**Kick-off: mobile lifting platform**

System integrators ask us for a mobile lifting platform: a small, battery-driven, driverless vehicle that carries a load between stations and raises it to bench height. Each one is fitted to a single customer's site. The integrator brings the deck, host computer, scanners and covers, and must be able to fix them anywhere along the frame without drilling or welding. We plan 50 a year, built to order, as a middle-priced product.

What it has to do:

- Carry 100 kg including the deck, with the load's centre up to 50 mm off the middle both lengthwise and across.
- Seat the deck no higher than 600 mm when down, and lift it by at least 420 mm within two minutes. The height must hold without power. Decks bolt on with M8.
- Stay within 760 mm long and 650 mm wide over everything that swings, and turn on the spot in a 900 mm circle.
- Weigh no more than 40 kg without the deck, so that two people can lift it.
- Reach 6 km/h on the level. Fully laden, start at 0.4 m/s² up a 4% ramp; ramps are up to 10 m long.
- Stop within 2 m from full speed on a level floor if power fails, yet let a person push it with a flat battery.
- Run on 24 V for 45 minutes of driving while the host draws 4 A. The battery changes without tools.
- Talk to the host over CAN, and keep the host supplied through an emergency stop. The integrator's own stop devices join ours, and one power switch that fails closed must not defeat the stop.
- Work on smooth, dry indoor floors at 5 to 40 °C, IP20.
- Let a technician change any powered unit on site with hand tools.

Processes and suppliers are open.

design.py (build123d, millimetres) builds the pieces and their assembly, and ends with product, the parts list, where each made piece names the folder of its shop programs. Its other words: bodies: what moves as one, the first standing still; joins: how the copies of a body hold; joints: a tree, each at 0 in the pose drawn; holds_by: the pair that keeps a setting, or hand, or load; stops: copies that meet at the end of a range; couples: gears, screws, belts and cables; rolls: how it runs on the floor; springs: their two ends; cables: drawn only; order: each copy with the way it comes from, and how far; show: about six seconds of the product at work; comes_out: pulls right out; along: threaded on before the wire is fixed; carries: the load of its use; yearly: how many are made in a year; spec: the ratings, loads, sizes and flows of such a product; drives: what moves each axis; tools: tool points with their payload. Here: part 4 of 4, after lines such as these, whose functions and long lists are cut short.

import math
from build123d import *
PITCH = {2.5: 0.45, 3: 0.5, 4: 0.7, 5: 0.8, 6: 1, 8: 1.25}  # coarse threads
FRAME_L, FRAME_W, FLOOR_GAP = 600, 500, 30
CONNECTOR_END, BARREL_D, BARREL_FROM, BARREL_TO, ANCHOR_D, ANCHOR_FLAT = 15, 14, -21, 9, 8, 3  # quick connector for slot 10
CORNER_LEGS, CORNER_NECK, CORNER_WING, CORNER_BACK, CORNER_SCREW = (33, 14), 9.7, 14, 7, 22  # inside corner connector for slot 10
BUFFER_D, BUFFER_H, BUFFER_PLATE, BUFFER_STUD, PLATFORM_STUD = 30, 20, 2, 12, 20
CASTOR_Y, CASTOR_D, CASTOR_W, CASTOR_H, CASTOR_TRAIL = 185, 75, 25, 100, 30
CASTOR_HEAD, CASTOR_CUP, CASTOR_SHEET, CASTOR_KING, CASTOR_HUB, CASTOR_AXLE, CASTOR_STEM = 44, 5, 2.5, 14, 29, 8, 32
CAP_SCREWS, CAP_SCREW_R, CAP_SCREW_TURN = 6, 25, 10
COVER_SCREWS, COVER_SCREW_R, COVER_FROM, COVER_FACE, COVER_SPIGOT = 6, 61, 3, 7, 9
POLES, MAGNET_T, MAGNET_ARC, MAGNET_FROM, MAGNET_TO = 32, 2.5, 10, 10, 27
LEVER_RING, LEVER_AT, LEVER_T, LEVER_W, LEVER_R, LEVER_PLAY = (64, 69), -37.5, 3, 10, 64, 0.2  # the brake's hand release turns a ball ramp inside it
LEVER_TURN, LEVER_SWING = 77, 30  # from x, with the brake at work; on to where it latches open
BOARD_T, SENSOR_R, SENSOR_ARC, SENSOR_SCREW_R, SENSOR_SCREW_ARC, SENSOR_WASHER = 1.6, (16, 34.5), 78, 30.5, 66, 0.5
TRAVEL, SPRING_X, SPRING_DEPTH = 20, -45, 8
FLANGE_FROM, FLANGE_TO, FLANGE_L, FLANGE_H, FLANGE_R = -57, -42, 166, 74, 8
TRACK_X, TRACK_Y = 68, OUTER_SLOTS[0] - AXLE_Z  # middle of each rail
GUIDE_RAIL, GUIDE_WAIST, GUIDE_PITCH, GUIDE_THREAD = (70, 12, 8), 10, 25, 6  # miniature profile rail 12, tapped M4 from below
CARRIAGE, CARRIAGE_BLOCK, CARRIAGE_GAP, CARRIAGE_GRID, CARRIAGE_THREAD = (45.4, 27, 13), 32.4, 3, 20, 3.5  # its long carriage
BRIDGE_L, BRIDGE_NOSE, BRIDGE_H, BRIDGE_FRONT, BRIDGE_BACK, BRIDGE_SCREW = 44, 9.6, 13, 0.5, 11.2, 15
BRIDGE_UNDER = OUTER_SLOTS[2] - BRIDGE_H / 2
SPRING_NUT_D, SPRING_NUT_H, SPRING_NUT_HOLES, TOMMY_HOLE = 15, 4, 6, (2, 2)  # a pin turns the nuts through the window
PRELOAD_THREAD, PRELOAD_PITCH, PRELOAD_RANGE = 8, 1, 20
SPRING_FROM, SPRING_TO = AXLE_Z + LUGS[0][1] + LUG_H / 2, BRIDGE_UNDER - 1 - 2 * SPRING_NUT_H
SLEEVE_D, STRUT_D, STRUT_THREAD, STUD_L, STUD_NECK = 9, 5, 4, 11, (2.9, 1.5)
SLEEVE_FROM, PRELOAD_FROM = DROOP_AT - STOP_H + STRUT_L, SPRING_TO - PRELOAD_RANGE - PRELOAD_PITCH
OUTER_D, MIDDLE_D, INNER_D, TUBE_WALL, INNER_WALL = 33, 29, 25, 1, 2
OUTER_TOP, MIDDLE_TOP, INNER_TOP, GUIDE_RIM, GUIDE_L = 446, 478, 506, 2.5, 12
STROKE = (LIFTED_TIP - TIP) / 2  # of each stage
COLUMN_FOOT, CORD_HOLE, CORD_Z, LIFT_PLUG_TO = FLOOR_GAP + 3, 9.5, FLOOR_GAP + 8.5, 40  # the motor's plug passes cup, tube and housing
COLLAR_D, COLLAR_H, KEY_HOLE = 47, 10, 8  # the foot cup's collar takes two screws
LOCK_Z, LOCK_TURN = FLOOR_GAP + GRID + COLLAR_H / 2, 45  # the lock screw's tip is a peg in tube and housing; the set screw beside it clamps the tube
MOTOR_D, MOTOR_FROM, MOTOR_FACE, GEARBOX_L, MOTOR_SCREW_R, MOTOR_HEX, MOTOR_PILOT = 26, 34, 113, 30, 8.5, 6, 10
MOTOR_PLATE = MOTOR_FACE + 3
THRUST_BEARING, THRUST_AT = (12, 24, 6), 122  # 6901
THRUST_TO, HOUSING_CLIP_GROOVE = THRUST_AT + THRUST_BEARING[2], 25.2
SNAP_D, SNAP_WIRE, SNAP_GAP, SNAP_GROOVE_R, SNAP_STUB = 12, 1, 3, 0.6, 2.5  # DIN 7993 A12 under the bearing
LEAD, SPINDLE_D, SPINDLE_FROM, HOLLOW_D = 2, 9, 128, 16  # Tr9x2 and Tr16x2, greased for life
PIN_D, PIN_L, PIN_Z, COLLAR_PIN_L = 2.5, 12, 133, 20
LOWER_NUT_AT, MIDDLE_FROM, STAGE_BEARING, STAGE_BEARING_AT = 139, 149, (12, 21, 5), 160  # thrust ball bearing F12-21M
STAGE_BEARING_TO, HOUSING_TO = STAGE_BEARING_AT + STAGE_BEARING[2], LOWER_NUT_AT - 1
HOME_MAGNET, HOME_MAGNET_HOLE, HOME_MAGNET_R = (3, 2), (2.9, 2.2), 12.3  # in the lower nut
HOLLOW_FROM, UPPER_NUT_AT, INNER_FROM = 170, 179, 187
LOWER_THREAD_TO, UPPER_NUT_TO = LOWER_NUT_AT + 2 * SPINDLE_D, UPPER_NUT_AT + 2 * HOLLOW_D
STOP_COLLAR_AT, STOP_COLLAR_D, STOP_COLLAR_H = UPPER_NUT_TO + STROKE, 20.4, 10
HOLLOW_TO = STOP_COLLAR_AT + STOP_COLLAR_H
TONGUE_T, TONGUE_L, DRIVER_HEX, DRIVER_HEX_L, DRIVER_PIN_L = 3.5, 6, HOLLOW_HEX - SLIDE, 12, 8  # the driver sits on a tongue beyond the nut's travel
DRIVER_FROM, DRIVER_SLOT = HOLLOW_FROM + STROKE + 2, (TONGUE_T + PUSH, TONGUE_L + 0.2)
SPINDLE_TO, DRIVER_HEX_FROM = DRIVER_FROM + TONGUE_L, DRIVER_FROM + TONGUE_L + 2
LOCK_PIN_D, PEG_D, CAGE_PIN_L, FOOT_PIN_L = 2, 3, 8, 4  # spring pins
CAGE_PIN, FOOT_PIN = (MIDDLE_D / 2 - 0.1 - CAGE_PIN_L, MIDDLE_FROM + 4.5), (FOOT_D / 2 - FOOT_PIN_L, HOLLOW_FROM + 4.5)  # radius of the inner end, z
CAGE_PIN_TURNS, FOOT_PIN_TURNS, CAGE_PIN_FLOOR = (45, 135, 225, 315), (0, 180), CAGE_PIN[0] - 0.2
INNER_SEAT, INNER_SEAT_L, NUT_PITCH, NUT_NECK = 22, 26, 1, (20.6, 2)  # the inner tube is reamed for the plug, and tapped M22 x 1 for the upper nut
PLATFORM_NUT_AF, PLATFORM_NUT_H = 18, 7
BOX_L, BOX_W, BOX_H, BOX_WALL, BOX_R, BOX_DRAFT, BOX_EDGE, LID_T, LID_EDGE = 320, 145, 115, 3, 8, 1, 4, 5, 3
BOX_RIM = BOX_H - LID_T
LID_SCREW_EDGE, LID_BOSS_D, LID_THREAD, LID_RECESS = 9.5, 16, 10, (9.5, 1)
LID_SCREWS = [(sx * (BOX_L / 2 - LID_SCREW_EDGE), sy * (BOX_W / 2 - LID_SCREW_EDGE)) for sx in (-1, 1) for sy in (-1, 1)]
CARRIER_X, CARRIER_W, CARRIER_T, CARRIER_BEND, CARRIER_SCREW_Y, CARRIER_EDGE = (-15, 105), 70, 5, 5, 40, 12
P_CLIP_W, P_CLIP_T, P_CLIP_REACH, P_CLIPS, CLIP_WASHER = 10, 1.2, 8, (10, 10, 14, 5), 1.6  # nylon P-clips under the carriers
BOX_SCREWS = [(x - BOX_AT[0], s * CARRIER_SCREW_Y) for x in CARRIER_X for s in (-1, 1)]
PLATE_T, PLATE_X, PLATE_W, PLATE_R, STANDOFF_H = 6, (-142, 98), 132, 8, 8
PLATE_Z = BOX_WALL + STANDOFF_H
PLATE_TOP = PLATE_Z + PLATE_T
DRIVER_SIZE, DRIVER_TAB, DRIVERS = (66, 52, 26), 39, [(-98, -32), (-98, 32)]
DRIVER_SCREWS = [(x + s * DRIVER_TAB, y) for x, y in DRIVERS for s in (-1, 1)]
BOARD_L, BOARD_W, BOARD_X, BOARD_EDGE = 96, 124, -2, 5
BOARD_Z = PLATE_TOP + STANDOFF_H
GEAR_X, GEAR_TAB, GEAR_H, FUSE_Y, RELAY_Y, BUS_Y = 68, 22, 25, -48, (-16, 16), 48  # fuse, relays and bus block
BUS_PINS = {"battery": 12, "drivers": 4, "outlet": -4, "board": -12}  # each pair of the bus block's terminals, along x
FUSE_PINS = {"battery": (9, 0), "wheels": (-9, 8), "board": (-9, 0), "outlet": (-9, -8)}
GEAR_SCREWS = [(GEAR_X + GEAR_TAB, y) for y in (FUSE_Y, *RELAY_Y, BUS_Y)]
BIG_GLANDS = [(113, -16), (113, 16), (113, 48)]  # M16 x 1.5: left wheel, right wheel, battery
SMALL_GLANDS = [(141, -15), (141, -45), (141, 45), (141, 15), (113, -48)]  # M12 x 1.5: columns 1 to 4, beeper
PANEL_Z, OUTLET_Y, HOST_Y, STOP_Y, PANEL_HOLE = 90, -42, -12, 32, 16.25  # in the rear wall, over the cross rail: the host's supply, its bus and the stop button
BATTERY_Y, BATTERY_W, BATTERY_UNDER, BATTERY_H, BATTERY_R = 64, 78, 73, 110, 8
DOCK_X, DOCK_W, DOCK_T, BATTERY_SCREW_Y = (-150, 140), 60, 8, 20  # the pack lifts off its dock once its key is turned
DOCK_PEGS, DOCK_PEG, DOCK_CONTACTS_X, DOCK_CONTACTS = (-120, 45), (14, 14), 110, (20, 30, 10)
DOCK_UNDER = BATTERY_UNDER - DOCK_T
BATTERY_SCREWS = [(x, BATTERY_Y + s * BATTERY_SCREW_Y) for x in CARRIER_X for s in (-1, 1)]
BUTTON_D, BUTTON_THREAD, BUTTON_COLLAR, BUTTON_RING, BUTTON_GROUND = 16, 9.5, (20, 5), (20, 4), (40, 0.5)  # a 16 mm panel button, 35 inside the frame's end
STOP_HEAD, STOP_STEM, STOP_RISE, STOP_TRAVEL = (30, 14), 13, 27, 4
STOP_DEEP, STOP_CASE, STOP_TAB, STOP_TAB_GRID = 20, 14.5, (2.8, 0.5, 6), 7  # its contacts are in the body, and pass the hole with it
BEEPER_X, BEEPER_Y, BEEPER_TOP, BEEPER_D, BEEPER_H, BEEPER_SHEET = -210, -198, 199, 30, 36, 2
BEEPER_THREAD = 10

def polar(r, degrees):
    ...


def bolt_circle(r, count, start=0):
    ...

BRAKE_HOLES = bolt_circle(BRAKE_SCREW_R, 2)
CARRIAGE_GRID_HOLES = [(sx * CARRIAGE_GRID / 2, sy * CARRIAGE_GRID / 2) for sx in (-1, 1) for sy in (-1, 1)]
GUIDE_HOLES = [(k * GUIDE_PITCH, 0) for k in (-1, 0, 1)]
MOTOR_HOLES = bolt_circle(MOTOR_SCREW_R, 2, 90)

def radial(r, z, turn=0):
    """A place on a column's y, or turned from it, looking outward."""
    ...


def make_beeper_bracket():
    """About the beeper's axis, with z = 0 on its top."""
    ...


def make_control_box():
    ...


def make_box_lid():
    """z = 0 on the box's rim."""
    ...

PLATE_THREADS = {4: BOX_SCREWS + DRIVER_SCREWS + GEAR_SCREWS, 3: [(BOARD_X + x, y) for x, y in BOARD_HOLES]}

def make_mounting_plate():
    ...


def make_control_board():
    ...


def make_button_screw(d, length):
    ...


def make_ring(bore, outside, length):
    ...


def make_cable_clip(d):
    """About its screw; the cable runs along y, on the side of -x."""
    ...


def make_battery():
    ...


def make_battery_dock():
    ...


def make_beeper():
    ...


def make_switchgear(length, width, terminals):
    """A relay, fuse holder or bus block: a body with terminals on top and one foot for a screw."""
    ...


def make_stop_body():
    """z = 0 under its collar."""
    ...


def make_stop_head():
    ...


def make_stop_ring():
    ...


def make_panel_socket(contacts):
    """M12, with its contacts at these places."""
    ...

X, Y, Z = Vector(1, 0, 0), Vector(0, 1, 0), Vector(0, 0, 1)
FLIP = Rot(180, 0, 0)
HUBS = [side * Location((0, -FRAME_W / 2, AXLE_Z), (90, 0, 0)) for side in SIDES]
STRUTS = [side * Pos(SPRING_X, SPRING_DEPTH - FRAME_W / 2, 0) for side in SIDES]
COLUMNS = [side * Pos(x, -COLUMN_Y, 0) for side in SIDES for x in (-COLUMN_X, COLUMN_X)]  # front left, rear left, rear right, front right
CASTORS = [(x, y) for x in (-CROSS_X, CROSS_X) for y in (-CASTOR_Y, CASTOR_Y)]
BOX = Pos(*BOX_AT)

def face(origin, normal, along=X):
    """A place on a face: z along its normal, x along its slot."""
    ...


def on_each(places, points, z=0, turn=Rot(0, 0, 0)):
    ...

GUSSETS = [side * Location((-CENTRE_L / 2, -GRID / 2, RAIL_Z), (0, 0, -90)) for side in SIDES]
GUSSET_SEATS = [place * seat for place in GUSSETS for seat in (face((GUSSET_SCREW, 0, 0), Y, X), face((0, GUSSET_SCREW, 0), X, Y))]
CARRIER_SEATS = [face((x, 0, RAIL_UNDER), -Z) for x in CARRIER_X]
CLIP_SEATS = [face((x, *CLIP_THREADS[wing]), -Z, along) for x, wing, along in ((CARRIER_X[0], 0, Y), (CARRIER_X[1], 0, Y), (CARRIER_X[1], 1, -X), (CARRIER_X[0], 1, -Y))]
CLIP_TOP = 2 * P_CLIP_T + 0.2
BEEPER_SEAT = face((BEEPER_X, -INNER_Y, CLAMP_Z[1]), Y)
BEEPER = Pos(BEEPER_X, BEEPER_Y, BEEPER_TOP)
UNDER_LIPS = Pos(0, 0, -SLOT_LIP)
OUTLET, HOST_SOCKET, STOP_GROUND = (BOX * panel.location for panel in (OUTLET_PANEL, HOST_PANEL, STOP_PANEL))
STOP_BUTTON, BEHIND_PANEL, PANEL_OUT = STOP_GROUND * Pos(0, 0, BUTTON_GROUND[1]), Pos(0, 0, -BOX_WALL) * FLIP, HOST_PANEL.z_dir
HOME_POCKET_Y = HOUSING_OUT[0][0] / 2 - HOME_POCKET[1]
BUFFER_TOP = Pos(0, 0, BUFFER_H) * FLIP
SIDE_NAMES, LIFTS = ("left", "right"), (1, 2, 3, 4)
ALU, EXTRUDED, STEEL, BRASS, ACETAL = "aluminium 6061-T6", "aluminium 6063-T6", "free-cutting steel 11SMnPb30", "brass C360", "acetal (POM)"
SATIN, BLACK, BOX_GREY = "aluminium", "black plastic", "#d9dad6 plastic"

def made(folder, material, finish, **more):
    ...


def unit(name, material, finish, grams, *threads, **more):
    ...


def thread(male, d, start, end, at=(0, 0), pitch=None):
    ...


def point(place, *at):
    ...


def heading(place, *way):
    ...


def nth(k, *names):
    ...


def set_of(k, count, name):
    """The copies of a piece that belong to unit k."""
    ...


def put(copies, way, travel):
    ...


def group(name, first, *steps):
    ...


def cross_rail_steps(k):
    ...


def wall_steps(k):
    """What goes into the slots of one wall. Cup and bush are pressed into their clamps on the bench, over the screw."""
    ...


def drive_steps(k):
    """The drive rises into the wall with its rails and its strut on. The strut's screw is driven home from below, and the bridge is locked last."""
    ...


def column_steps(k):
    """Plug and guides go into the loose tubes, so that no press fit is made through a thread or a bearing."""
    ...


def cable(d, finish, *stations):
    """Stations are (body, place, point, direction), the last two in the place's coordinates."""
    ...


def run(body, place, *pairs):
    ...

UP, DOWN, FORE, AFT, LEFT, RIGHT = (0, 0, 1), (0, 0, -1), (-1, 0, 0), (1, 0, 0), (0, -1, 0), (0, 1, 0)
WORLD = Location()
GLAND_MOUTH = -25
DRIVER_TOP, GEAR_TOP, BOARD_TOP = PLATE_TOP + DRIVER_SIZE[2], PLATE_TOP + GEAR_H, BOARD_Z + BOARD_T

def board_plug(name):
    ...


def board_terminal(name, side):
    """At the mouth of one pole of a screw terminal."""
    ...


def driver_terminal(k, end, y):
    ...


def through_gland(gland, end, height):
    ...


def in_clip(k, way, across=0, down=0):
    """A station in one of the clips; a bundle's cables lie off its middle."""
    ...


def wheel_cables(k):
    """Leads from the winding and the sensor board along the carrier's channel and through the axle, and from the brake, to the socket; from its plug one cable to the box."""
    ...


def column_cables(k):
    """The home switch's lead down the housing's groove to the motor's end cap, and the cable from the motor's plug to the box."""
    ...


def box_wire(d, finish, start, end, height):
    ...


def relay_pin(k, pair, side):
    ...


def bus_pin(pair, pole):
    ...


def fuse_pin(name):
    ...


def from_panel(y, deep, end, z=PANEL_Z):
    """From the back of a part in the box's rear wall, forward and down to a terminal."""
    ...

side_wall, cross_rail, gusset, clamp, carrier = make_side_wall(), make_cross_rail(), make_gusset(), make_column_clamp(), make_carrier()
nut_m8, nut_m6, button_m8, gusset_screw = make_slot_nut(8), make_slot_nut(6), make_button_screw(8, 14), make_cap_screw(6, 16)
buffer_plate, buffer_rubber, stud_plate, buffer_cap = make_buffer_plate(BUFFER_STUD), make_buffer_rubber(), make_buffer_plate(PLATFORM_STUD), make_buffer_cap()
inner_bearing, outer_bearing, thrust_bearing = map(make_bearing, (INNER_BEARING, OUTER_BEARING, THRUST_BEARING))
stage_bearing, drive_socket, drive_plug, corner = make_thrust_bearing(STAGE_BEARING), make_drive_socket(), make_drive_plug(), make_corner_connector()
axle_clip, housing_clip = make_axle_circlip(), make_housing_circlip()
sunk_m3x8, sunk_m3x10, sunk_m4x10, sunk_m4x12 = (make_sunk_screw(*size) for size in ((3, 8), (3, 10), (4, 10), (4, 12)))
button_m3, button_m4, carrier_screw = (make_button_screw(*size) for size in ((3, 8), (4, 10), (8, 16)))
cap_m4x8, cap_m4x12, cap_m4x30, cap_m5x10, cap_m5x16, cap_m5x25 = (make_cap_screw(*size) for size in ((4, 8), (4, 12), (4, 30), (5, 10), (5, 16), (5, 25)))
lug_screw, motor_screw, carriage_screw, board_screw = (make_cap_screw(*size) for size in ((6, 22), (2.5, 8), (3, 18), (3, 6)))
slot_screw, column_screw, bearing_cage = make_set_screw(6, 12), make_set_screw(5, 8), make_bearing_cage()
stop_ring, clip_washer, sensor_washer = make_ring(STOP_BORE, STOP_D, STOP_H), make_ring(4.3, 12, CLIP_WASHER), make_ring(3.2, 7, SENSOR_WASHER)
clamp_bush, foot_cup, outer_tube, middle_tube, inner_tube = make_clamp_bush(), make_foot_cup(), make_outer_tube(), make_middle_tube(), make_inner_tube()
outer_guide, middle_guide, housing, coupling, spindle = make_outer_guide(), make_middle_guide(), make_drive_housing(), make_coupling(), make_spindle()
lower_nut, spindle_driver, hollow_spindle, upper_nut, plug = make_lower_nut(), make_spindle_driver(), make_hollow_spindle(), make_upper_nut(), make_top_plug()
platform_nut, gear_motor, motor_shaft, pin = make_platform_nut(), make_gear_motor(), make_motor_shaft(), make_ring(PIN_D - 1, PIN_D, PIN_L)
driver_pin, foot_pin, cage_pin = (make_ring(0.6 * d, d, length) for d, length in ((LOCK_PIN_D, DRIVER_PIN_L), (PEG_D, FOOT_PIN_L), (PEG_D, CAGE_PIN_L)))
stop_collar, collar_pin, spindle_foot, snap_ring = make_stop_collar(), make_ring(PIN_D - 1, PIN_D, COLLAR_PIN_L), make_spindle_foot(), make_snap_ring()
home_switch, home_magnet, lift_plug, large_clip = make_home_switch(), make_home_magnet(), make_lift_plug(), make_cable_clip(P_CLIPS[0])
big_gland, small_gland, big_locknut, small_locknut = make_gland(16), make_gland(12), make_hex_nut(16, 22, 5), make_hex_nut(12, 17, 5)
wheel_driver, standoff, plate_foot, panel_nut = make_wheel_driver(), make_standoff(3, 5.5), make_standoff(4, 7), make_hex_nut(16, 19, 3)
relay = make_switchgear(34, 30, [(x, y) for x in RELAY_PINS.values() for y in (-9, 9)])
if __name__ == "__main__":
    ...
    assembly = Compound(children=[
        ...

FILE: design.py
        *[place * radial(COLLAR_D / 2, LOCK_Z, LOCK_TURN) * button_m4 for place in COLUMNS],  # Column lock screw
        *[place * radial(OUTER_D / 2 + 8, LOCK_Z, -LOCK_TURN) * column_screw for place in COLUMNS],  # Column set screw
        *[place * Pos(0, HOME_POCKET_Y, HOUSING_TO) * home_switch for place in COLUMNS],  # Home switch
        *[place * radial(0, CORD_Z) * lift_plug for place in COLUMNS],  # Lift plug
        *[place * gear_motor for place in COLUMNS],  # Lift motor
        *[place * motor_shaft for place in COLUMNS],  # Lift motor shaft
        *[place * motor_screw for place in on_each(COLUMNS, MOTOR_HOLES, MOTOR_PLATE)],  # Motor screw
        *[place * Pos(0, 0, THRUST_AT) * thrust_bearing[0] for place in COLUMNS],  # Thrust bearing inner
        *[place * Pos(0, 0, THRUST_AT) * thrust_bearing[1] for place in COLUMNS],  # Thrust bearing outer
        *[place * Pos(0, 0, THRUST_TO) * housing_clip for place in COLUMNS],  # Housing circlip
        *[place * coupling for place in COLUMNS],  # Coupling
        *[place * Pos(0, 0, THRUST_AT - SNAP_WIRE / 2) * snap_ring for place in COLUMNS],  # Coupling ring
        *[place * spindle for place in COLUMNS],  # Spindle
        *[place * face((-PIN_L / 2, 0, PIN_Z), X, Y) * pin for place in COLUMNS],  # Spindle pin
        *[place * spindle_driver for place in COLUMNS],  # Spindle driver
        *[place * face((-DRIVER_PIN_L / 2, 0, DRIVER_FROM + TONGUE_L / 2), X, Y) * driver_pin for place in COLUMNS],  # Driver pin
        *[place * lower_nut for place in COLUMNS],  # Lower nut
        *[place * Pos(0, HOME_MAGNET_R, LOWER_NUT_AT + HOME_MAGNET_HOLE[1] - HOME_MAGNET[1]) * home_magnet for place in COLUMNS],  # Home magnet
        *[place * middle_tube for place in COLUMNS],  # Middle tube
        *[place * bearing_cage for place in COLUMNS],  # Bearing cage
        *[place * radial(*CAGE_PIN, turn) * cage_pin for place in COLUMNS for turn in CAGE_PIN_TURNS],  # Cage pin
        *[place * middle_guide for place in COLUMNS],  # Middle guide
        *[place * Pos(0, 0, STAGE_BEARING_AT) * stage_bearing[0] for place in COLUMNS],  # Stage bearing lower
        *[place * Pos(0, 0, STAGE_BEARING_AT) * stage_bearing[1] for place in COLUMNS],  # Stage bearing upper
        *[place * spindle_foot for place in COLUMNS],  # Spindle foot
        *[place * hollow_spindle for place in COLUMNS],  # Hollow spindle
        *[place * radial(*FOOT_PIN, turn) * foot_pin for place in COLUMNS for turn in FOOT_PIN_TURNS],  # Foot pin
        *[place * stop_collar for place in COLUMNS],  # Stop collar
        *[place * radial(-COLLAR_PIN_L / 2, STOP_COLLAR_AT + STOP_COLLAR_H / 2) * collar_pin for place in COLUMNS],  # Collar pin
        *[place * upper_nut for place in COLUMNS],  # Upper nut
        *[place * inner_tube for place in COLUMNS],  # Inner tube
        *[place * plug for place in COLUMNS],  # Top plug
        *[place * Pos(0, 0, INNER_TOP) * buffer_plate for place in COLUMNS],  # Top buffer foot
        *[place * Pos(0, 0, INNER_TOP) * buffer_rubber for place in COLUMNS],  # Top buffer rubber
        *[place * Pos(0, 0, INNER_TOP) * BUFFER_TOP * stud_plate for place in COLUMNS],  # Top buffer head
        *[place * Pos(0, 0, INNER_TOP + BUFFER_H) * platform_nut for place in COLUMNS],  # Platform nut

        *[Pos(x, 0, 0) * carrier for x in CARRIER_X],  # Carrier
        *[seat * UNDER_LIPS * nut_m8 for seat in CARRIER_SEATS],  # Carrier nut
        *[seat * Pos(0, 0, CARRIER_T) * carrier_screw for seat in CARRIER_SEATS],  # Carrier screw
        *[seat * large_clip for seat in CLIP_SEATS[:2]],  # Large clip
        CLIP_SEATS[2] * make_cable_clip(P_CLIPS[2]),  # Wide clip-1
        CLIP_SEATS[3] * make_cable_clip(P_CLIPS[3]),  # Small clip-1
        *[seat * Pos(0, 0, CLIP_TOP) * clip_washer for seat in CLIP_SEATS],  # Clip washer
        *[seat * Pos(0, 0, CLIP_TOP + CLIP_WASHER) * cap_m4x8 for seat in CLIP_SEATS],  # Clip screw
        make_battery(),  # Battery-1
        make_battery_dock(),  # Battery dock-1
        *[Pos(x, y, DOCK_UNDER - CARRIER_T) * FLIP * cap_m5x10 for x, y in BATTERY_SCREWS],  # Dock screw
        BOX * make_control_box(),  # Control box-1
        *[place * cap_m4x12 for place in on_each([BOX], BOX_SCREWS, -CARRIER_T, FLIP)],  # Box screw
        BOX * Pos(0, 0, BOX_RIM) * make_box_lid(),  # Box lid-1
        *[place * sunk_m4x12 for place in on_each([BOX], LID_SCREWS, BOX_H - LID_RECESS[1])],  # Lid screw
        BOX * Pos(0, 0, PLATE_Z) * make_mounting_plate(),  # Mounting plate-1
        *[place * plate_foot for place in on_each([BOX], BOX_SCREWS, PLATE_Z, FLIP)],  # Plate foot
        *[place * wheel_driver for place in on_each([BOX], DRIVERS, PLATE_TOP)],  # Wheel driver
        BOX * Pos(GEAR_X, FUSE_Y, PLATE_TOP) * make_switchgear(28, 26, FUSE_PINS.values()),  # Fuse holder-1
        *[BOX * Pos(GEAR_X, y, PLATE_TOP) * relay for y in RELAY_Y],  # Stop relay
        BOX * Pos(GEAR_X, BUS_Y, PLATE_TOP) * make_switchgear(34, 26, [(x, y) for x in BUS_PINS.values() for y in (-8, 8)]),  # Bus block-1
        *[place * cap_m4x8 for place in on_each([BOX], DRIVER_SCREWS + GEAR_SCREWS, PLATE_TOP + 3)],  # Plate screw
        *[place * standoff for place in on_each([BOX], PLATE_THREADS[3], PLATE_TOP)],  # Standoff
        BOX * Pos(BOARD_X, 0, BOARD_Z) * make_control_board(),  # Control board-1
        *[place * board_screw for place in on_each([BOX], PLATE_THREADS[3], BOARD_Z + BOARD_T)],  # Board screw
        *[place * big_gland for place in on_each([BOX], BIG_GLANDS, 0, FLIP)],  # Large gland
        *[place * big_locknut for place in on_each([BOX], BIG_GLANDS, BOX_WALL)],  # Large locknut
        *[place * small_gland for place in on_each([BOX], SMALL_GLANDS, 0, FLIP)],  # Small gland
        *[place * small_locknut for place in on_each([BOX], SMALL_GLANDS, BOX_WALL)],  # Small locknut
        STOP_GROUND * make_ring(PANEL_HOLE, *BUTTON_GROUND),  # Stop button ground-1
        STOP_BUTTON * make_stop_body(),  # Stop button body-1
        STOP_BUTTON * make_stop_head(),  # Stop button head-1
        STOP_GROUND * BEHIND_PANEL * make_stop_ring(),  # Stop button ring-1
        HOST_SOCKET * make_panel_socket([(0, 0), *bolt_circle(2.75, 7, 90)]),  # Host socket-1
        HOST_SOCKET * BEHIND_PANEL * panel_nut,  # Host socket nut-1
        OUTLET * make_panel_socket(bolt_circle(2.5, 4, 45)),  # Outlet socket-1
        OUTLET * BEHIND_PANEL * panel_nut,  # Outlet socket nut-1
        BEEPER * make_beeper_bracket(),  # Beeper bracket-1
        BEEPER_SEAT * UNDER_LIPS * nut_m6,  # Bracket nut-1
        BEEPER_SEAT * Pos(0, 0, BEEPER_SHEET) * make_button_screw(6, 12),  # Bracket screw-1
        BEEPER * make_beeper(),  # Beeper-1
        BEEPER * Pos(0, 0, BEEPER_SHEET) * button_m4,  # Beeper screw-1
    ])

SLOT_NUT_M8 = unit("T-slot nut for profile, slot 10, M8, drop-in with ball, steel", "steel", "zinc steel", 17.7, thread(False, 8, 1.8, -7.5))
SLOT_NUT_M6 = unit("T-slot nut for profile, slot 10, M6, drop-in with ball, steel", "steel", "zinc steel", 19.3, thread(False, 6, 1.8, -7.5))
CONNECTOR = "quick connector for profile, slot 10, barrel and hammer-head anchor"
SIDE_BUFFER, TOP_BUFFER = "rubber buffer mount 30 x 20 M8, two studs 12 mm", "rubber buffer mount 30 x 20 M8, studs 12 and 20 mm"
CASTOR = "swivel castor 75 x 25, grey polyurethane tyre, ball bearings, stem M8 x 32, 80 kg at 7 km/h"
STATOR = "wound stator for outer-rotor hub motor, 104 x 15, 36 slots, 24 to 48 V, 210 W, 0.6 N m/A, with three Hall latches in its slots"
BRAKE = "spring-applied brake 9 N m, 24 V 18 W, 72 x 27.5, with its air gap set, a floating disc for a hexagon 38, and a latching hand release with its switch"
GUIDE = "profile rail and carriage miniature 12, long, 70 long, tapped from below, 3.72 kN"
STAGE_THRUST = "thrust ball bearing F12-21M, 12 x 21 x 5, 3 kN static"
LIFT_MOTOR = "planetary gear motor 26 mm, 24 V 20 W, 80 rpm, 1.5 N m, with two Hall sensors, hexagon shaft and an eight-pin socket"
DRIVE_CONNECTOR = "keyed push-pull hybrid connector, 3 contacts of 14 A and 12 of 2 A, flanged panel socket and cable plug"
BATTERY = "lithium-ion battery pack in an aluminium case, 24 V 10 Ah, 30 A, with protection circuit, thermistor, key switch and a lock for its dock"
BUTTON = "latching mushroom emergency stop for a 16 mm hole in a panel to 3.5 thick, head 30, two break contacts, 24 V 3 A"
SOCKET = "CAN bus and stop loop panel socket, M12 A-coded, eight contacts, M16 x 1.5 body, 30 V 2 A"
SPINDLE_TURNS = 360 * STROKE / LEAD

product = {
    "name": "Mobile lifting platform",
    "yearly": 50,
    "pieces": {
        "Side wall": made("side_wall", EXTRUDED, SATIN),
        "Cross rail": made("cross_rail", EXTRUDED, SATIN),
        "Centre rail": made("centre_rail", EXTRUDED, SATIN),
        "Column clamp": made("column_clamp", EXTRUDED, SATIN),
        "Clamp bush": made("clamp_bush", ALU, "black anodised aluminium"),
        "Foot cup": made("foot_cup", ALU, "black anodised aluminium"),
        "Buffer cap": made("buffer_cap", ALU, SATIN),
        "Castor spacer": made("castor_spacer", ALU, SATIN),
        "Hub shell": made("hub_shell", ALU, SATIN),
        "Hub cap": made("hub_cap", ALU, SATIN),
        "Hub cover": made("hub_cover", ALU, SATIN),
        "Brake hub": made("brake_hub", "steel C45", "blackened steel"),
        "Rotor ring": made("rotor_ring", "mild steel S235", "blackened steel"),
        "Magnet comb": made("magnet_comb", "PA12", "white plastic"),
        "Tyre": made("tyre", "rubber NR", "black rubber"),
        "Axle": made("axle", "steel C45", "blackened steel"),
        "Stator carrier": made("stator_carrier", ALU, SATIN),
        "Sensor board": made("sensor_board", "FR4", "green plastic"),
        "Flange plate": made("flange_plate", ALU, "black anodised aluminium"),
        "Lead cap": made("lead_cap", ALU, "black anodised aluminium"),
        "Rail base": made("rail_base", ALU, SATIN),
        "Spring lug": made("spring_lug", "steel C45", "blackened steel"),
        "Spring bridge": made("spring_bridge", "mild steel S235", "blackened steel", threads=[
            {"male": False, "d": 4, "pitch": PITCH[4], "from": [0, -BRIDGE_H / 2, -SPRING_DEPTH], "to": [0, BRIDGE_H / 2, -SPRING_DEPTH]}]),
        "Spring guide": made("spring_guide", STEEL, "blackened steel", threads=[thread(True, STRUT_THREAD, BRIDGE_UNDER + STUD_L, BRIDGE_UNDER + STUD_NECK[1]),
                                                                                thread(True, PRELOAD_THREAD, BRIDGE_UNDER, PRELOAD_FROM, pitch=PRELOAD_PITCH)]),
        "Spring nut": made("spring_nut", STEEL, "blackened steel", threads=[thread(False, PRELOAD_THREAD, 0, SPRING_NUT_H, pitch=PRELOAD_PITCH)]),
        "Spring": made("spring", "spring steel", "blackened steel"),
        "Outer tube": made("outer_tube", EXTRUDED, SATIN),
        "Middle tube": made("middle_tube", EXTRUDED, SATIN),
        "Inner tube": made("inner_tube", EXTRUDED, SATIN, threads=[thread(False, INNER_SEAT, INNER_FROM, INNER_FROM + INNER_SEAT_L, pitch=NUT_PITCH)]),
        "Outer guide": made("outer_guide", "PA6", BLACK),
        "Middle guide": made("middle_guide", "PA6", BLACK),
        "Drive housing": made("drive_housing", ALU, SATIN),
        "Coupling": made("coupling", STEEL, "blackened steel"),
        "Spindle": made("spindle", "mild steel S235", "steel", threads=[thread(True, SPINDLE_D, SPINDLE_TO, LOWER_NUT_AT, pitch=LEAD)]),
        "Stop collar": made("stop_collar", STEEL, "blackened steel"),
        "Lower nut": made("lower_nut", ACETAL, BLACK, threads=[thread(False, SPINDLE_D, LOWER_NUT_AT, LOWER_THREAD_TO, pitch=LEAD)]),
        "Bearing cage": made("bearing_cage", BRASS, "brass"),
        "Spindle driver": made("spindle_driver", STEEL, "blackened steel"),
        "Spindle foot": made("spindle_foot", STEEL, "blackened steel"),
        "Hollow spindle": made("hollow_spindle", BRASS, "brass", threads=[thread(True, HOLLOW_D, HOLLOW_TO, UPPER_NUT_AT, pitch=LEAD)]),
        "Upper nut": made("upper_nut", ACETAL, BLACK, threads=[thread(False, HOLLOW_D, UPPER_NUT_AT, UPPER_NUT_TO, pitch=LEAD),
                                                               thread(True, INNER_SEAT, UPPER_NUT_TO, INNER_FROM + NUT_NECK[1], pitch=NUT_PITCH)]),
        "Top plug": made("top_plug", ALU, SATIN),
        "Platform nut": made("platform_nut", STEEL, "zinc steel"),
        "Carrier": made("carrier", "mild steel S235", "zinc steel"),
        "Mounting plate": made("mounting_plate", "aluminium 5052-H32", SATIN),
        "Control board": made("control_board", "FR4", "green plastic"),
        "Beeper bracket": made("beeper_bracket", "mild steel S235", "zinc steel"),

        "Connector barrel": unit(CONNECTOR, "steel", "zinc steel", 22, {"male": False, "d": 8, "pitch": PITCH[8], "from": [BARREL_FROM, 0, 0], "to": [-ANCHOR_FLAT, 0, 0]}),

        "Gusset": unit("die-cast gusset bracket 40 x 40 x 42 for profile, slot 10", "aluminium", SATIN, 52),
        "Connector anchor": unit(CONNECTOR, "steel", "zinc steel", 16),
        **{name: SLOT_NUT_M8 for name in ("Clamp nut", "Buffer nut", "Castor nut", "Carrier nut")},
        **{name: SLOT_NUT_M6 for name in ("Gusset nut", "Base nut", "Bracket nut")},
        "Corner connector": unit("inside corner connector for profile, slot 10, M6, die-cast zinc", "zinc", "zinc steel", 21,
                                 {"male": False, "d": 6, "pitch": PITCH[6], "from": [CORNER_SCREW, -0.5, 0], "to": [CORNER_SCREW, -CORNER_BACK, 0]}),
        "Side buffer foot": unit(SIDE_BUFFER, "steel", "blackened steel", 15, thread(True, 8, 0, -BUFFER_STUD)),
        "Side buffer rubber": unit(SIDE_BUFFER, "rubber", "black rubber", 13),
        "Side buffer head": unit(SIDE_BUFFER, "steel", "zinc steel", 15, thread(True, 8, 0, -BUFFER_STUD)),
        "Top buffer foot": unit(TOP_BUFFER, "steel", "blackened steel", 15, thread(True, 8, 0, -BUFFER_STUD)),
        "Top buffer rubber": unit(TOP_BUFFER, "rubber", "black rubber", 13),
        "Top buffer head": unit(TOP_BUFFER, "steel", "zinc steel", 18, thread(True, 8, 0, -PLATFORM_STUD)),
        "Castor head": unit(CASTOR, "steel", "zinc steel", 55, thread(True, 8, 0, CASTOR_STEM)),
        "Castor fork": unit(CASTOR, "steel", "zinc steel", 118),
        "Castor wheel": unit(CASTOR, "TPU", "#77797a plastic", 120),
        "Magnet": unit("neodymium arc magnet N42H, 110 x 105 x 17, 10 degrees, nickel-plated", "steel", "nickel", 3),
        "Encoder ring": unit("bonded ferrite encoder magnet ring 50 x 42 x 3, 72 poles of 2 mm", "ferrite", BLACK, 6),
        "Stator core": unit(STATOR, "steel", "steel", 370),
        "Stator winding": unit(STATOR, "copper", "copper", 210),
        "Brake body": unit(BRAKE, "steel", "zinc steel", 600, *[thread(False, 5, FLANGE_TO, FLANGE_TO + 12, at) for at in BRAKE_HOLES]),
        "Brake disc": unit(BRAKE, "steel", "blackened steel", 25),
        "Brake lever": unit(BRAKE, "steel", "blackened steel", 19),
        "Guide rail": unit(GUIDE, "bearing steel", "ground steel", 46, *[thread(False, 4, 0, GUIDE_THREAD, at) for at in GUIDE_HOLES]),
        "Guide carriage": unit(GUIDE, "bearing steel", "ground steel", 54, *[thread(False, 3, CARRIAGE[2], CARRIAGE[2] - CARRIAGE_THREAD, at) for at in CARRIAGE_GRID_HOLES]),
        "Strut screw": unit("shoulder screw 5 x 40, M4, 12.9", "steel", "blackened steel", 9, thread(True, STRUT_THREAD, -2, -8)),
        "Drive socket": unit(DRIVE_CONNECTOR, "brass", "nickel", 28),
        "Drive plug": unit(DRIVE_CONNECTOR, "PA6", BLACK, 18),
        **{f"{name} bearing {ring}": {"bought": f"BEARING {size}"} for name, size in (("Inboard", 6005), ("Outboard", 6002), ("Thrust", 6901)) for ring in ("inner", "outer")},
        "Stage bearing lower": unit(STAGE_THRUST, "bearing steel", "ground steel", 4),
        "Stage bearing upper": unit(STAGE_THRUST, "bearing steel", "ground steel", 2.5),
        "Axle circlip": unit("shaft circlip DIN 471 25 x 1.2, groove 23.9 x 1.3", "spring steel", "blackened steel", 1.9, flexible=True),
        "Housing circlip": unit("bore circlip DIN 472 24 x 1.2, groove 25.2 x 1.3", "spring steel", "blackened steel", 1.4, flexible=True),
        "Key": unit("parallel key DIN6885 A 4 x 4 x 8, steel C45", "steel", "steel", 0.9),
        "Clip washer": unit("thick washer DIN 7349 M4, 12 x 1.6, zinc steel", "steel", "zinc steel", 1.2),
        "Coupling ring": unit("round wire snap ring DIN 7993 A12, on a shaft 12, wire 1", "spring steel", "steel", 0.21, flexible=True),
        **{name: unit(f"nylon P-clip {d} mm, 10 wide, M4, black", "PA6", BLACK, grams, flexible=True)
           for name, d, grams in (("Large clip", P_CLIPS[0], 0.85), ("Wide clip", P_CLIPS[2], 1.1), ("Small clip", P_CLIPS[3], 0.6))},
        "Droop stop": unit("polyurethane stop ring 9 x 4.6 x 4, 90 Shore A", "TPU", BLACK, 0.3),
        "Bump stop": unit("push-in polyurethane bumper 14 x 15 for a hole of 6, 90 Shore A", "TPU", BLACK, 3.1),
        "Lift motor": unit(LIFT_MOTOR, "steel", "steel", 215, *[thread(False, 2.5, MOTOR_FACE, MOTOR_FACE - 6.5, at) for at in MOTOR_HOLES]),
        "Lift motor shaft": unit(LIFT_MOTOR, "steel", "steel", 5),
        "Lift plug": unit("keyed push-in cable plug, eight contacts of 2 A, 8.5 across", "TPU", BLACK, 4),
        "Home switch": unit("Hall switch 5 V 5 mA, flat case 4 x 3 x 1.5, with leads", "PA6", BLACK, 0.04),
        "Home magnet": {"bought": "MAGNET 3x2"},
        **{name: unit(f"slotted spring pin ISO 8752 {d} x {length}, spring steel", "spring steel", "blackened steel", round(0.004 * d * d * length, 2), flexible=True)
           for name, d, length in (("Spindle pin", PIN_D, PIN_L), ("Collar pin", PIN_D, COLLAR_PIN_L), ("Driver pin", LOCK_PIN_D, DRIVER_PIN_L), ("Cage pin", PEG_D, CAGE_PIN_L))},
        "Foot pin": unit(f"slotted spring pin ISO 8752 {PEG_D} x {FOOT_PIN_L}, spring steel", "spring steel", "blackened steel", 0.14),
        "Battery": unit(BATTERY, "aluminium", "#23272e paint", 3300),
        "Battery dock": unit("dock for the 24 V pack, with latching pegs and a two-pole 30 A contact block with its cable", "aluminium", "black paint", 300, *[thread(False, 5, DOCK_UNDER, BATTERY_UNDER, at) for at in BATTERY_SCREWS]),
        "Control box": unit("stock ABS enclosure 320 x 145 x 110, light grey, M4 inserts in its corners, drilled to order", "ABS", BOX_GREY, 510,
                            *[thread(False, 4, BOX_RIM, BOX_RIM - LID_THREAD, at) for at in LID_SCREWS]),
        "Box lid": unit("flat lid of the stock ABS enclosure 320 x 145, light grey", "ABS", BOX_GREY, 250),
        "Wheel driver": unit("brushless servo driver 12 to 48 V, 10 A lasting, 20 A peak, Hall, encoder and enable inputs, CAN", "aluminium", "black paint", 130),
        "Fuse holder": unit("three-way blade fuse block with a 30 A, a 15 A and a 5 A fuse, 32 V", "PA6", BLACK, 40),
        "Stop relay": unit("force-guided power relay, 24 V 70 mA coil, 2 x 30 A normally open and a mirror contact, normally closed", "PA6", BLACK, 70),
        "Bus block": unit("two-pole distribution block, 48 V, 40 A", "PA6", "grey plastic", 40),
        **{name: unit(f"male-female hexagon standoff M{d} x 8 + 6, {flats} across flats, brass", "brass", "brass", grams, thread(True, d, 0, -6), thread(False, d, STANDOFF_H, STANDOFF_H - 6))
           for name, d, flats, grams in (("Standoff", 3, 5.5, 1.8), ("Plate foot", 4, 7, 2.8))},
        "Large locknut": unit("gland locknut M16 x 1.5, nylon", "PA6", BLACK, 1.3, thread(False, 16, 0, 5, pitch=1.5)),
        "Small locknut": unit("gland locknut M12 x 1.5, nylon", "PA6", BLACK, 0.8, thread(False, 12, 0, 5, pitch=1.5)),
        "Stop button body": unit(BUTTON, "PA6", BLACK, 8, thread(True, BUTTON_D, -BUTTON_THREAD, -0.5, pitch=1)),
        "Stop button head": unit(BUTTON, "PA6", "red plastic", 6),
        "Stop button ring": unit(BUTTON, "PA6", "grey plastic", 1.5, thread(False, BUTTON_D, 0, BUTTON_RING[1], pitch=1)),
        "Stop button ground": unit("plain yellow plate 40 x 0.5 for a 16 mm stop", "PVC", "yellow plastic", 0.7),
        "Host socket": unit(SOCKET, "brass", "nickel", 17, thread(True, 16, 0, -15, pitch=1.5)),
        "Outlet socket": unit("supply panel socket, M12 A-coded, four contacts of 4 A, two to a pole, M16 x 1.5 body", "brass", "nickel", 17, thread(True, 16, 0, -15, pitch=1.5)),
        **{name: unit("panel nut M16 x 1.5, 19 across flats, nickel-plated brass", "brass", "nickel", 3, thread(False, 16, 0, 3, pitch=1.5)) for name in ("Host socket nut", "Outlet socket nut")},
        "Beeper": unit("warning beeper 24 V 20 mA, 85 dB", "ABS", BLACK, 25, thread(False, 4, 0, -BEEPER_THREAD)),
        **{name: {"bought": size, "finish": BLACK} for name, size in (("Large gland", "GLAND M16"), ("Small gland", "GLAND M12"))},
        "Sensor washer": {"bought": "NYLON M3"},
        **{name: {"bought": size, "finish": "zinc steel"} for name, size in (
            ("Connector screw", "ISO4026 M8x16"), ("Gusset screw", "ISO4762 M6x16"), ("Clamp screw", "ISO7380 M8x14"), ("Cap screw", "ISO10642 M3x8"), ("Cover screw", "ISO10642 M3x10"),
            ("Brake hub screw", "ISO10642 M4x10"), ("Sensor screw", "ISO7380 M3x8"), ("Brake screw", "ISO4762 M5x25"), ("Axle screw", "ISO4762 M5x16"), ("Corner screw", "ISO4026 M6x12"),
            ("Lead cap screw", "ISO4762 M4x30"), ("Base screw", "ISO4762 M6x16"), ("Rail screw", "ISO10642 M4x12"), ("Carriage screw", "ISO4762 M3x18"), ("Lug screw", "ISO4762 M6x22"),
            ("Bridge screw", "ISO4026 M6x12"), ("Column lock screw", "ISO7380 M4x10"), ("Column set screw", "ISO4026 M5x8"), ("Motor screw", "ISO4762 M2.5x8"),
            ("Carrier screw", "ISO7380 M8x16"), ("Dock screw", "ISO4762 M5x10"), ("Box screw", "ISO4762 M4x12"), ("Lid screw", "ISO10642 M4x12"),
            ("Plate screw", "ISO4762 M4x8"), ("Board screw", "ISO4762 M3x6"), ("Clip screw", "ISO4762 M4x8"), ("Bracket screw", "ISO7380 M6x12"),
            ("Beeper screw", "ISO7380 M4x10"), ("Socket screw", "ISO4762 M3x10"))},
    },
    "bodies": {
        "frame": ["Side wall-1"],
        **{f"{side} flange": [*nth(k, "Flange plate", "Axle", "Axle circlip", "Key", "Stator carrier", "Stator core", "Stator winding", "Sensor board", "Brake body", "Lead cap", "Drive socket",
                                   "Drive plug", "Bump stop", "Inboard bearing inner", "Outboard bearing inner"), *set_of(k, 4, "Axle screw"), *set_of(k, 8, "Carriage screw"),
                              *[copy for name in ("Sensor washer", "Sensor screw", "Brake screw", "Lead cap screw", "Socket screw", "Guide carriage", "Spring lug", "Lug screw") for copy in set_of(k, 2, name)]]
           for k, side in enumerate(SIDE_NAMES, 1)},
        **{f"{side} wheel": [*nth(k, "Hub shell", "Tyre", "Rotor ring", "Magnet comb", "Hub cap", "Hub cover", "Encoder ring", "Brake hub", "Brake disc", "Inboard bearing outer", "Outboard bearing outer"),
                             *set_of(k, POLES, "Magnet"), *set_of(k, CAP_SCREWS, "Cap screw"), *set_of(k, COVER_SCREWS, "Cover screw"), *set_of(k, 3, "Brake hub screw")]
           for k, side in enumerate(SIDE_NAMES, 1)},
        **{f"{side} brake lever": nth(k, "Brake lever") for k, side in enumerate(SIDE_NAMES, 1)},
        **{f"castor fork {k}": nth(k, "Castor fork") for k in LIFTS},
        **{f"castor wheel {k}": nth(k, "Castor wheel") for k in LIFTS},
        **{f"spindle {k}": nth(k, "Spindle", "Lift motor shaft", "Coupling", "Coupling ring", "Thrust bearing inner", "Spindle pin", "Spindle driver", "Driver pin") for k in LIFTS},
        **{f"middle stage {k}": [*nth(k, "Middle tube", "Lower nut", "Home magnet", "Middle guide", "Stage bearing lower", "Bearing cage"), *set_of(k, 4, "Cage pin")] for k in LIFTS},
        **{f"hollow spindle {k}": [*nth(k, "Hollow spindle", "Spindle foot", "Stop collar", "Collar pin", "Stage bearing upper"), *set_of(k, 2, "Foot pin")] for k in LIFTS},
        **{f"top stage {k}": nth(k, "Inner tube", "Upper nut", "Top plug", "Top buffer foot", "Top buffer rubber", "Top buffer head", "Platform nut") for k in LIFTS},
        "stop button": ["Stop button head-1"],
        "battery": ["Battery-1"],
    },
    # Every screw and stud in metal on the drives, struts, columns and castors is set with medium threadlocker, which is not listed
    "joins": [
        *[[*nth(k, "Axle circlip", "Axle"), "snap"] for k in (1, 2)],
        *[[*nth(k, "Tyre", "Hub shell"), "overmould"] for k in (1, 2)],
        *[[*nth(k, *pair), "glue"] for k in (1, 2) for pair in (("Rotor ring", "Hub shell"), ("Magnet comb", "Hub shell"), ("Encoder ring", "Hub cover"))],
        *[[magnet, f"Rotor ring-{k}", "glue"] for k in (1, 2) for magnet in set_of(k, POLES, "Magnet")],
        *[[*nth(k, *pair), "press"] for k in (1, 2) for pair in (("Inboard bearing outer", "Hub cover"), ("Outboard bearing outer", "Hub cap"), ("Stator carrier", "Axle"),
                                                                 ("Stator core", "Stator carrier"), ("Droop stop", "Strut screw"))],
        *[[f"Bump stop-{k}", set_of(k, 2, "Spring lug")[1], "press"] for k in (1, 2)],
        *[[f"{name}-{k}", clamp, "press"] for k in LIFTS for name, clamp in zip(("Foot cup", "Clamp bush"), set_of(k, 2, "Column clamp"))],
        *[[*nth(k, *pair), "glue"] for k in LIFTS for pair in (("Outer guide", "Outer tube"), ("Middle guide", "Middle tube"), ("Home switch", "Drive housing"))],
        *[[*nth(k, *pair), "snap"] for k in LIFTS for pair in (("Housing circlip", "Drive housing"), ("Coupling ring", "Coupling"))],
        *[[*nth(k, *pair), "press"] for k in LIFTS for pair in (("Top plug", "Inner tube"), ("Thrust bearing inner", "Coupling"), ("Home magnet", "Lower nut"), ("Lift plug", "Lift motor"))],
        *[[pin, f"{name}-{k}", "press"] for k in LIFTS for kind, count, names in (
            ("Spindle pin", 1, ("Coupling", "Spindle")), ("Driver pin", 1, ("Spindle driver", "Spindle")), ("Collar pin", 1, ("Stop collar", "Hollow spindle")),
            ("Foot pin", 2, ("Spindle foot", "Hollow spindle")), ("Cage pin", 4, ("Bearing cage", "Lower nut"))) for pin in set_of(k, count, kind) for name in names],
    ],
    "joints": [
        # Each wheel rises 10 over a bump and drops 10 into a dip; on a level floor it stands in the middle.
        *[joint for side, hub in zip(SIDE_NAMES, HUBS) for joint in (
            {"name": f"{side} suspension", "type": "slide", "on": "frame", "moves": f"{side} flange", "at": point(hub, 0, TRACK_Y, FLANGE_TO), "axis": [0, 0, 1], "range": [-TRAVEL / 2, TRAVEL / 2]},
            {"name": f"{side} wheel", "type": "hinge", "on": f"{side} flange", "moves": f"{side} wheel", "at": point(hub, 0, 0, 0), "axis": [0, 1, 0]})],
        # With both levers thrown the vehicle can be pushed without power.
        *[{"name": f"{side} brake release", "type": "hinge", "on": f"{side} flange", "moves": f"{side} brake lever", "at": point(HUBS[k - 1], 0, 0, LEVER_AT), "axis": heading(HUBS[k - 1], 0, 0, 1),
           "range": [0, LEVER_SWING], "holds_by": nth(k, "Brake lever", "Brake body")} for k, side in enumerate(SIDE_NAMES, 1)],
        *[joint for k, (x, y) in enumerate(CASTORS, 1) for joint in (
            {"name": f"castor swivel {k}", "type": "hinge", "on": "frame", "moves": f"castor fork {k}", "at": [x, y, CASTOR_H - CASTOR_CUP], "axis": [0, 0, 1]},
            {"name": f"castor wheel {k}", "type": "hinge", "on": f"castor fork {k}", "moves": f"castor wheel {k}", "at": [x + CASTOR_TRAIL, y, CASTOR_D / 2], "axis": [0, 1, 0]})],
        *[joint for k, place in enumerate(COLUMNS, 1) for joint in (
            {"name": f"lift {k}", "type": "hinge", "on": "frame", "moves": f"spindle {k}", "at": point(place, 0, 0, THRUST_AT), "axis": [0, 0, -1], "range": [0, SPINDLE_TURNS]},
            {"name": f"middle stage {k}", "type": "slide", "on": "frame", "moves": f"middle stage {k}", "at": point(place, 0, 0, MIDDLE_FROM), "axis": [0, 0, 1], "range": [0, STROKE]},
            {"name": f"hollow spindle {k}", "type": "hinge", "on": f"middle stage {k}", "moves": f"hollow spindle {k}", "at": point(place, 0, 0, STAGE_BEARING_AT), "axis": [0, 0, -1]},
            {"name": f"top stage {k}", "type": "slide", "on": f"middle stage {k}", "moves": f"top stage {k}", "at": point(place, 0, 0, INNER_FROM), "axis": [0, 0, 1], "range": [0, STROKE]})],
        {"name": "stop button", "type": "slide", "on": "frame", "moves": "stop button", "at": point(STOP_BUTTON, 0, 0, 0), "axis": heading(STOP_BUTTON, 0, 0, -1), "range": [0, STOP_TRAVEL]},
        {"name": "battery", "type": "slide", "on": "frame", "moves": "battery", "at": [DOCK_PEGS[0], BATTERY_Y, BATTERY_UNDER], "axis": [0, 0, 1], "range": [0, DOCK_PEG[1] + 5],
         "comes_out": True, "holds_by": ["Battery-1", "Battery dock-1"]},
    ],
    # The controller homes each column on its switch, counts Hall pulses from there, and halts it short of its stops. While a column is off its switch
    # it allows 0.3 m/s and 0.5 m/s2. Its firmware is left out
    "stops": [
        *[stop for k, side in enumerate(SIDE_NAMES, 1) for stop in (
            {"joint": f"{side} suspension", "at": TRAVEL / 2, "between": nth(k, "Bump stop", "Side wall")},
            {"joint": f"{side} suspension", "at": -TRAVEL / 2, "between": [set_of(k, 2, "Spring lug")[0], f"Droop stop-{k}"]},
            *[{"joint": f"{side} brake release", "at": at, "between": nth(k, "Brake lever", "Brake body")} for at in (0, LEVER_SWING)])],
        *[{"joint": f"middle stage {k}", "at": 0, "between": nth(k, "Lower nut", "Coupling")} for k in LIFTS],
        *[{"joint": f"top stage {k}", "at": STROKE, "between": nth(k, "Upper nut", "Stop collar")} for k in LIFTS],
    ],
    "couples": [couple for k in LIFTS for couple in (
        {"follows": f"middle stage {k}", "drive": f"lift {k}", "ratio": LEAD / 360, "between": nth(k, "Lower nut", "Spindle")},
        {"follows": f"hollow spindle {k}", "drive": f"lift {k}", "ratio": 1, "between": nth(k, "Hollow spindle", "Spindle driver")},
        {"follows": f"top stage {k}", "drive": f"hollow spindle {k}", "ratio": LEAD / 360, "between": nth(k, "Upper nut", "Hollow spindle")})],
    "springs": [{"copy": f"Spring-{k}", "from": [f"{side} flange", point(STRUTS[k - 1], 0, 0, SPRING_FROM)], "to": ["frame", point(STRUTS[k - 1], 0, 0, SPRING_TO)]} for k, side in enumerate(SIDE_NAMES, 1)],
    "drives": [
        *[{"joint": f"{side} wheel", "by": nth(k, "Stator core", "Rotor ring"), "rated": 3, "peak": 6, "speed": 1440, "brake": True} for k, side in enumerate(SIDE_NAMES, 1)],
        *[{"joint": f"lift {k}", "by": nth(k, "Lift motor", "Lift motor shaft"), "rated": 1.5, "peak": 2, "speed": 480} for k in LIFTS],
    ],
    "tools": [{"on": f"Platform nut-{k}", "at": point(place, 0, 0, INNER_TOP + BUFFER_H + PLATFORM_NUT_H), "payload_kg": 25} for k, place in enumerate(COLUMNS, 1)],
    "carries": [{"on": [f"Platform nut-{k}" for k in LIFTS], "newtons": 981}],
    "rolls": {"along": [1, 0, 0], "wheels": [*[[f"{side} wheel", f"Tyre-{k}"] for k, side in enumerate(SIDE_NAMES, 1)], *[[f"castor wheel {k}", f"Castor wheel-{k}"] for k in LIFTS]]},
    # Rails, all from the 24 V, 30 A battery:
    #   wheel bus, 30 A fuse, through the first poles of both stop relays to the bus block;
    #   control rail, 15 A fuse, straight to the control board, which stays on through a stop and makes 5 V, 0.5 A;
    #   outlet, 5 A fuse, straight to its socket, for the host's computer and scanners; it too stays on through a stop;
    #   safe rail, 7 A, from the board through the second poles of both relays and back.
    # Each hub motor (10 A at starting torque), with the Hall latches in its stator and its encoder (5 V, 75 mA): its wheel driver, 20 A peak, by the 9 mm drive cable.
    # Each brake (24 V, 0.75 A, pulsed to the measured rail): a switch on the safe rail, by a pair in the drive cable that is looped on from the driver's terminal.
    #   When the rail falls it takes the switch's gate with it, and two diodes of the brake's own empty the coil into the battery. A thrown hand release opens the pair,
    #   which the board reads, and then it allows no driving.
    # Each lift motor (24 V, 0.9 A, 1.3 A peak), with its Hall sensors and home switch: a bridge on the safe rail, with measured and settable current, by its 4.5 mm cable.
    # Stop button: each of its two contacts, in series with a loop through the host socket for the load's own buttons and scanners, feeds one relay's coil.
    #   When either opens, wheel bus and safe rail drop: the brakes close, and the drivers lose their enable. Each coil has its own switch and clamp on the board.
    # A reset from the host is taken only with both mirror contacts closed and no voltage between the relays. Relay 1 then closes, and charges the wheel bus through
    #   22 ohms and the safe rail through 220, by a 0.5 A fuse and a diode each; relay 2 closes once both stand within 4 V of the battery.
    # Beeper (24 V, 20 mA): a switch on the control rail, by the grey cable. Host socket and both drivers: the control board's CAN bus, with a TVS array at each plug.
    # The board's plugs differ in series or in ways wherever their pins differ.
    "cables": [
        *wheel_cables(1), *wheel_cables(2), *[line for k in LIFTS for line in column_cables(k)],
        cable(8, "black rubber", *run("frame", WORLD, ((DOCK_X[1], BATTERY_Y, DOCK_UNDER + DOCK_T / 2), AFT), ((176, 40, 50), (0.3, -1, -0.5)), ((190, -20, 43), LEFT)),
              *run("frame", BOX, ((*BIG_GLANDS[2], GLAND_MOUTH), UP), ((*BIG_GLANDS[2], GEAR_TOP), UP))),
        box_wire(3.5, "red plastic", (BIG_GLANDS[2][0], BIG_GLANDS[2][1] - 1.8, GEAR_TOP), fuse_pin("battery"), 65),
        box_wire(3.5, BLACK, (BIG_GLANDS[2][0], BIG_GLANDS[2][1] + 1.8, GEAR_TOP), bus_pin("battery", -1), 57),
        box_wire(3.5, "red plastic", fuse_pin("wheels"), relay_pin(1, "wheels", -1), 54),
        box_wire(3.5, "red plastic", relay_pin(1, "wheels", 1), relay_pin(2, "wheels", 1), 55),
        box_wire(3.5, "red plastic", relay_pin(2, "wheels", -1), bus_pin("battery", 1), 61),
        *[box_wire(2.8, finish, bus_pin("drivers", pole), driver_terminal(k, 1, -4 * pole), 77 + 4 * k) for k in (1, 2) for finish, pole in (("red plastic", 1), (BLACK, -1))],
        box_wire(2.8, "red plastic", fuse_pin("board"), board_terminal("supply", -1), 63),
        box_wire(2.8, BLACK, bus_pin("board", -1), board_terminal("supply", 1), 52),
        box_wire(2.8, "red plastic", relay_pin(1, "wheels", 1), board_terminal("precharge", -1), 66),
        box_wire(2.8, "red plastic", bus_pin("board", 1), board_terminal("precharge", 1), 56),
        cable(2.2, "red plastic", *from_panel(OUTLET_Y - 1.5, 15, fuse_pin("outlet"))),
        cable(2.2, BLACK, *from_panel(OUTLET_Y + 1.5, 15, bus_pin("outlet", -1), PANEL_Z + 4)),
        *[box_wire(2.4, "orange plastic", *ends) for ends in ((board_terminal("safe loop", 1), relay_pin(1, "safe loop", -1), 59), (relay_pin(1, "safe loop", 1), relay_pin(2, "safe loop", 1), 53),
                                                              (relay_pin(2, "safe loop", -1), board_terminal("safe loop", -1), 51))],
        *[box_wire(1.6, finish, relay_pin(k, pair, side), board_plug(f"relay {k}"), height + 4 * k + side)
          for pair, finish, height in (("coil", "yellow plastic", 64), ("mirror", "white plastic", 72)) for k in (1, 2) for side in (-1, 1)],
        cable(4, "grey plastic", *from_panel(STOP_Y, STOP_DEEP + STOP_TAB[2], board_plug("stop"))),
        *[box_wire(3, "grey plastic", driver_terminal(k, 1, y), board_plug(f"{side} {plug}"), 57)
          for k, side in enumerate(SIDE_NAMES, 1) for y, plug in ((12 * (3 - 2 * k), "driver"), (17 * (2 * k - 3), "brake"))],
        cable(4, "grey plastic", *from_panel(HOST_Y, 15, board_plug("host"))),
        cable(5, "#b4b6b4 plastic", *run("frame", WORLD, ((BEEPER_X - 14, BEEPER_Y + 5, BEEPER_TOP - 7), (-1, 0.3, 0)), ((-241, -187, 174), DOWN), ((-222, -168, 120), (0.5, 0.4, -1)),
                                         ((-165, -143, 72), (1, 0.3, -0.1)), in_clip(1, AFT, -2.3), in_clip(2, AFT, -2.2, 1.3), ((170, -138, 50), (1, -0.3, 0))),
              *through_gland(SMALL_GLANDS[4], board_plug("beeper"), 85)),
    ],
    "order": [
        {"put": ["Side wall-1"]},
        cross_rail_steps(1), put(["@cross rail 1"], -X, 50), cross_rail_steps(2), put(["@cross rail 2"], X, 50),
        group("centre rail", ["Centre rail-1"], put(["Carrier nut-1"], -X, 260), put(["Carrier nut-2"], X, 170), put(["Gusset nut-2"], -X, 40), put(["Gusset nut-4"], X, 40)),
        put(["@centre rail"], Z, 50), put(["Side wall-2"], X, FRAME_L + 10),
        put(set_of(1, 2, "Connector screw"), -X, 25), put(set_of(2, 2, "Connector screw"), X, 25),
        *[put(nth(k, "Gusset"), heading(place, *polar(1, 45), 0), 10) for k, place in enumerate(GUSSETS, 1)],
        *[put([f"Gusset screw-{k}"], heading(seat, 0, 0, 1), 40) for k, seat in enumerate(GUSSET_SEATS, 1)],
        *wall_steps(1), *wall_steps(2), *drive_steps(1), *drive_steps(2),
        put([f"Castor spacer-{k}" for k in LIFTS], -Z, 10), *[put(nth(k, "Castor head", "Castor fork", "Castor wheel"), -Z, 40) for k in LIFTS],
        *[step for k in LIFTS for step in column_steps(k)],
        put(["Bracket nut-1"], -X, 110), put(["Beeper bracket-1"], Y, 10), put(["Bracket screw-1"], Y, 15), put(["Beeper-1"], Y, 40), put(["Beeper screw-1"], Z, 12),
        put(["Carrier-1", "Carrier-2"], -Z, 20), put(["Carrier screw-1", "Carrier screw-2"], -Z, 20),
        group("box", ["Control box-1"], put(set_of(1, 3, "Large gland") + set_of(1, 5, "Small gland"), -Z, 12), put(set_of(1, 3, "Large locknut") + set_of(1, 5, "Small locknut"), Z, BOX_H),
              group("electrics", ["Mounting plate-1"], put(set_of(1, 4, "Plate foot"), -Z, 10),
                    put(["Wheel driver-1", "Wheel driver-2", "Fuse holder-1", "Stop relay-1", "Stop relay-2", "Bus block-1"], Z, 10),
                    put(set_of(1, 8, "Plate screw"), Z, 30), put(set_of(1, 4, "Standoff"), Z, 10), put(["Control board-1"], Z, 20), put(set_of(1, 4, "Board screw"), Z, 20)),
              put(["@electrics"], Z, BOX_H), put(["Host socket-1", "Outlet socket-1"], PANEL_OUT, 20), put(["Host socket nut-1", "Outlet socket nut-1"], -PANEL_OUT, 15),
              put(["Stop button ground-1"], PANEL_OUT, 5), put(["Stop button body-1", "Stop button head-1"], PANEL_OUT, 30), put(["Stop button ring-1"], -PANEL_OUT, 30)),
        put(["@box"], Z, 150), put(set_of(1, 4, "Box screw"), -Z, 20),
        put(["Battery dock-1"], Z, 150), put(set_of(1, 4, "Dock screw"), -Z, 15),
        put([*set_of(1, 2, "Large clip"), "Wide clip-1", "Small clip-1"], -Z, 10), put(set_of(1, 4, "Clip washer"), -Z, 15), put(set_of(1, 4, "Clip screw"), -Z, 20),
        put(["Box lid-1"], Z, 10), put(set_of(1, 4, "Lid screw"), Z, 15), put(["Battery-1"], Z, 150),
    ],
    "show": [
        {"move": {"roll": -400}, "seconds": 1.5},
        {"move": {f"lift {k}": SPINDLE_TURNS for k in LIFTS}, "seconds": 2},
        {"move": {f"lift {k}": 0 for k in LIFTS}, "seconds": 2},
        {"move": {"roll": 0}, "seconds": 1.5},
    ],
    "spec": {"grams": 31000, "volts": 24, "ip": 20},
}
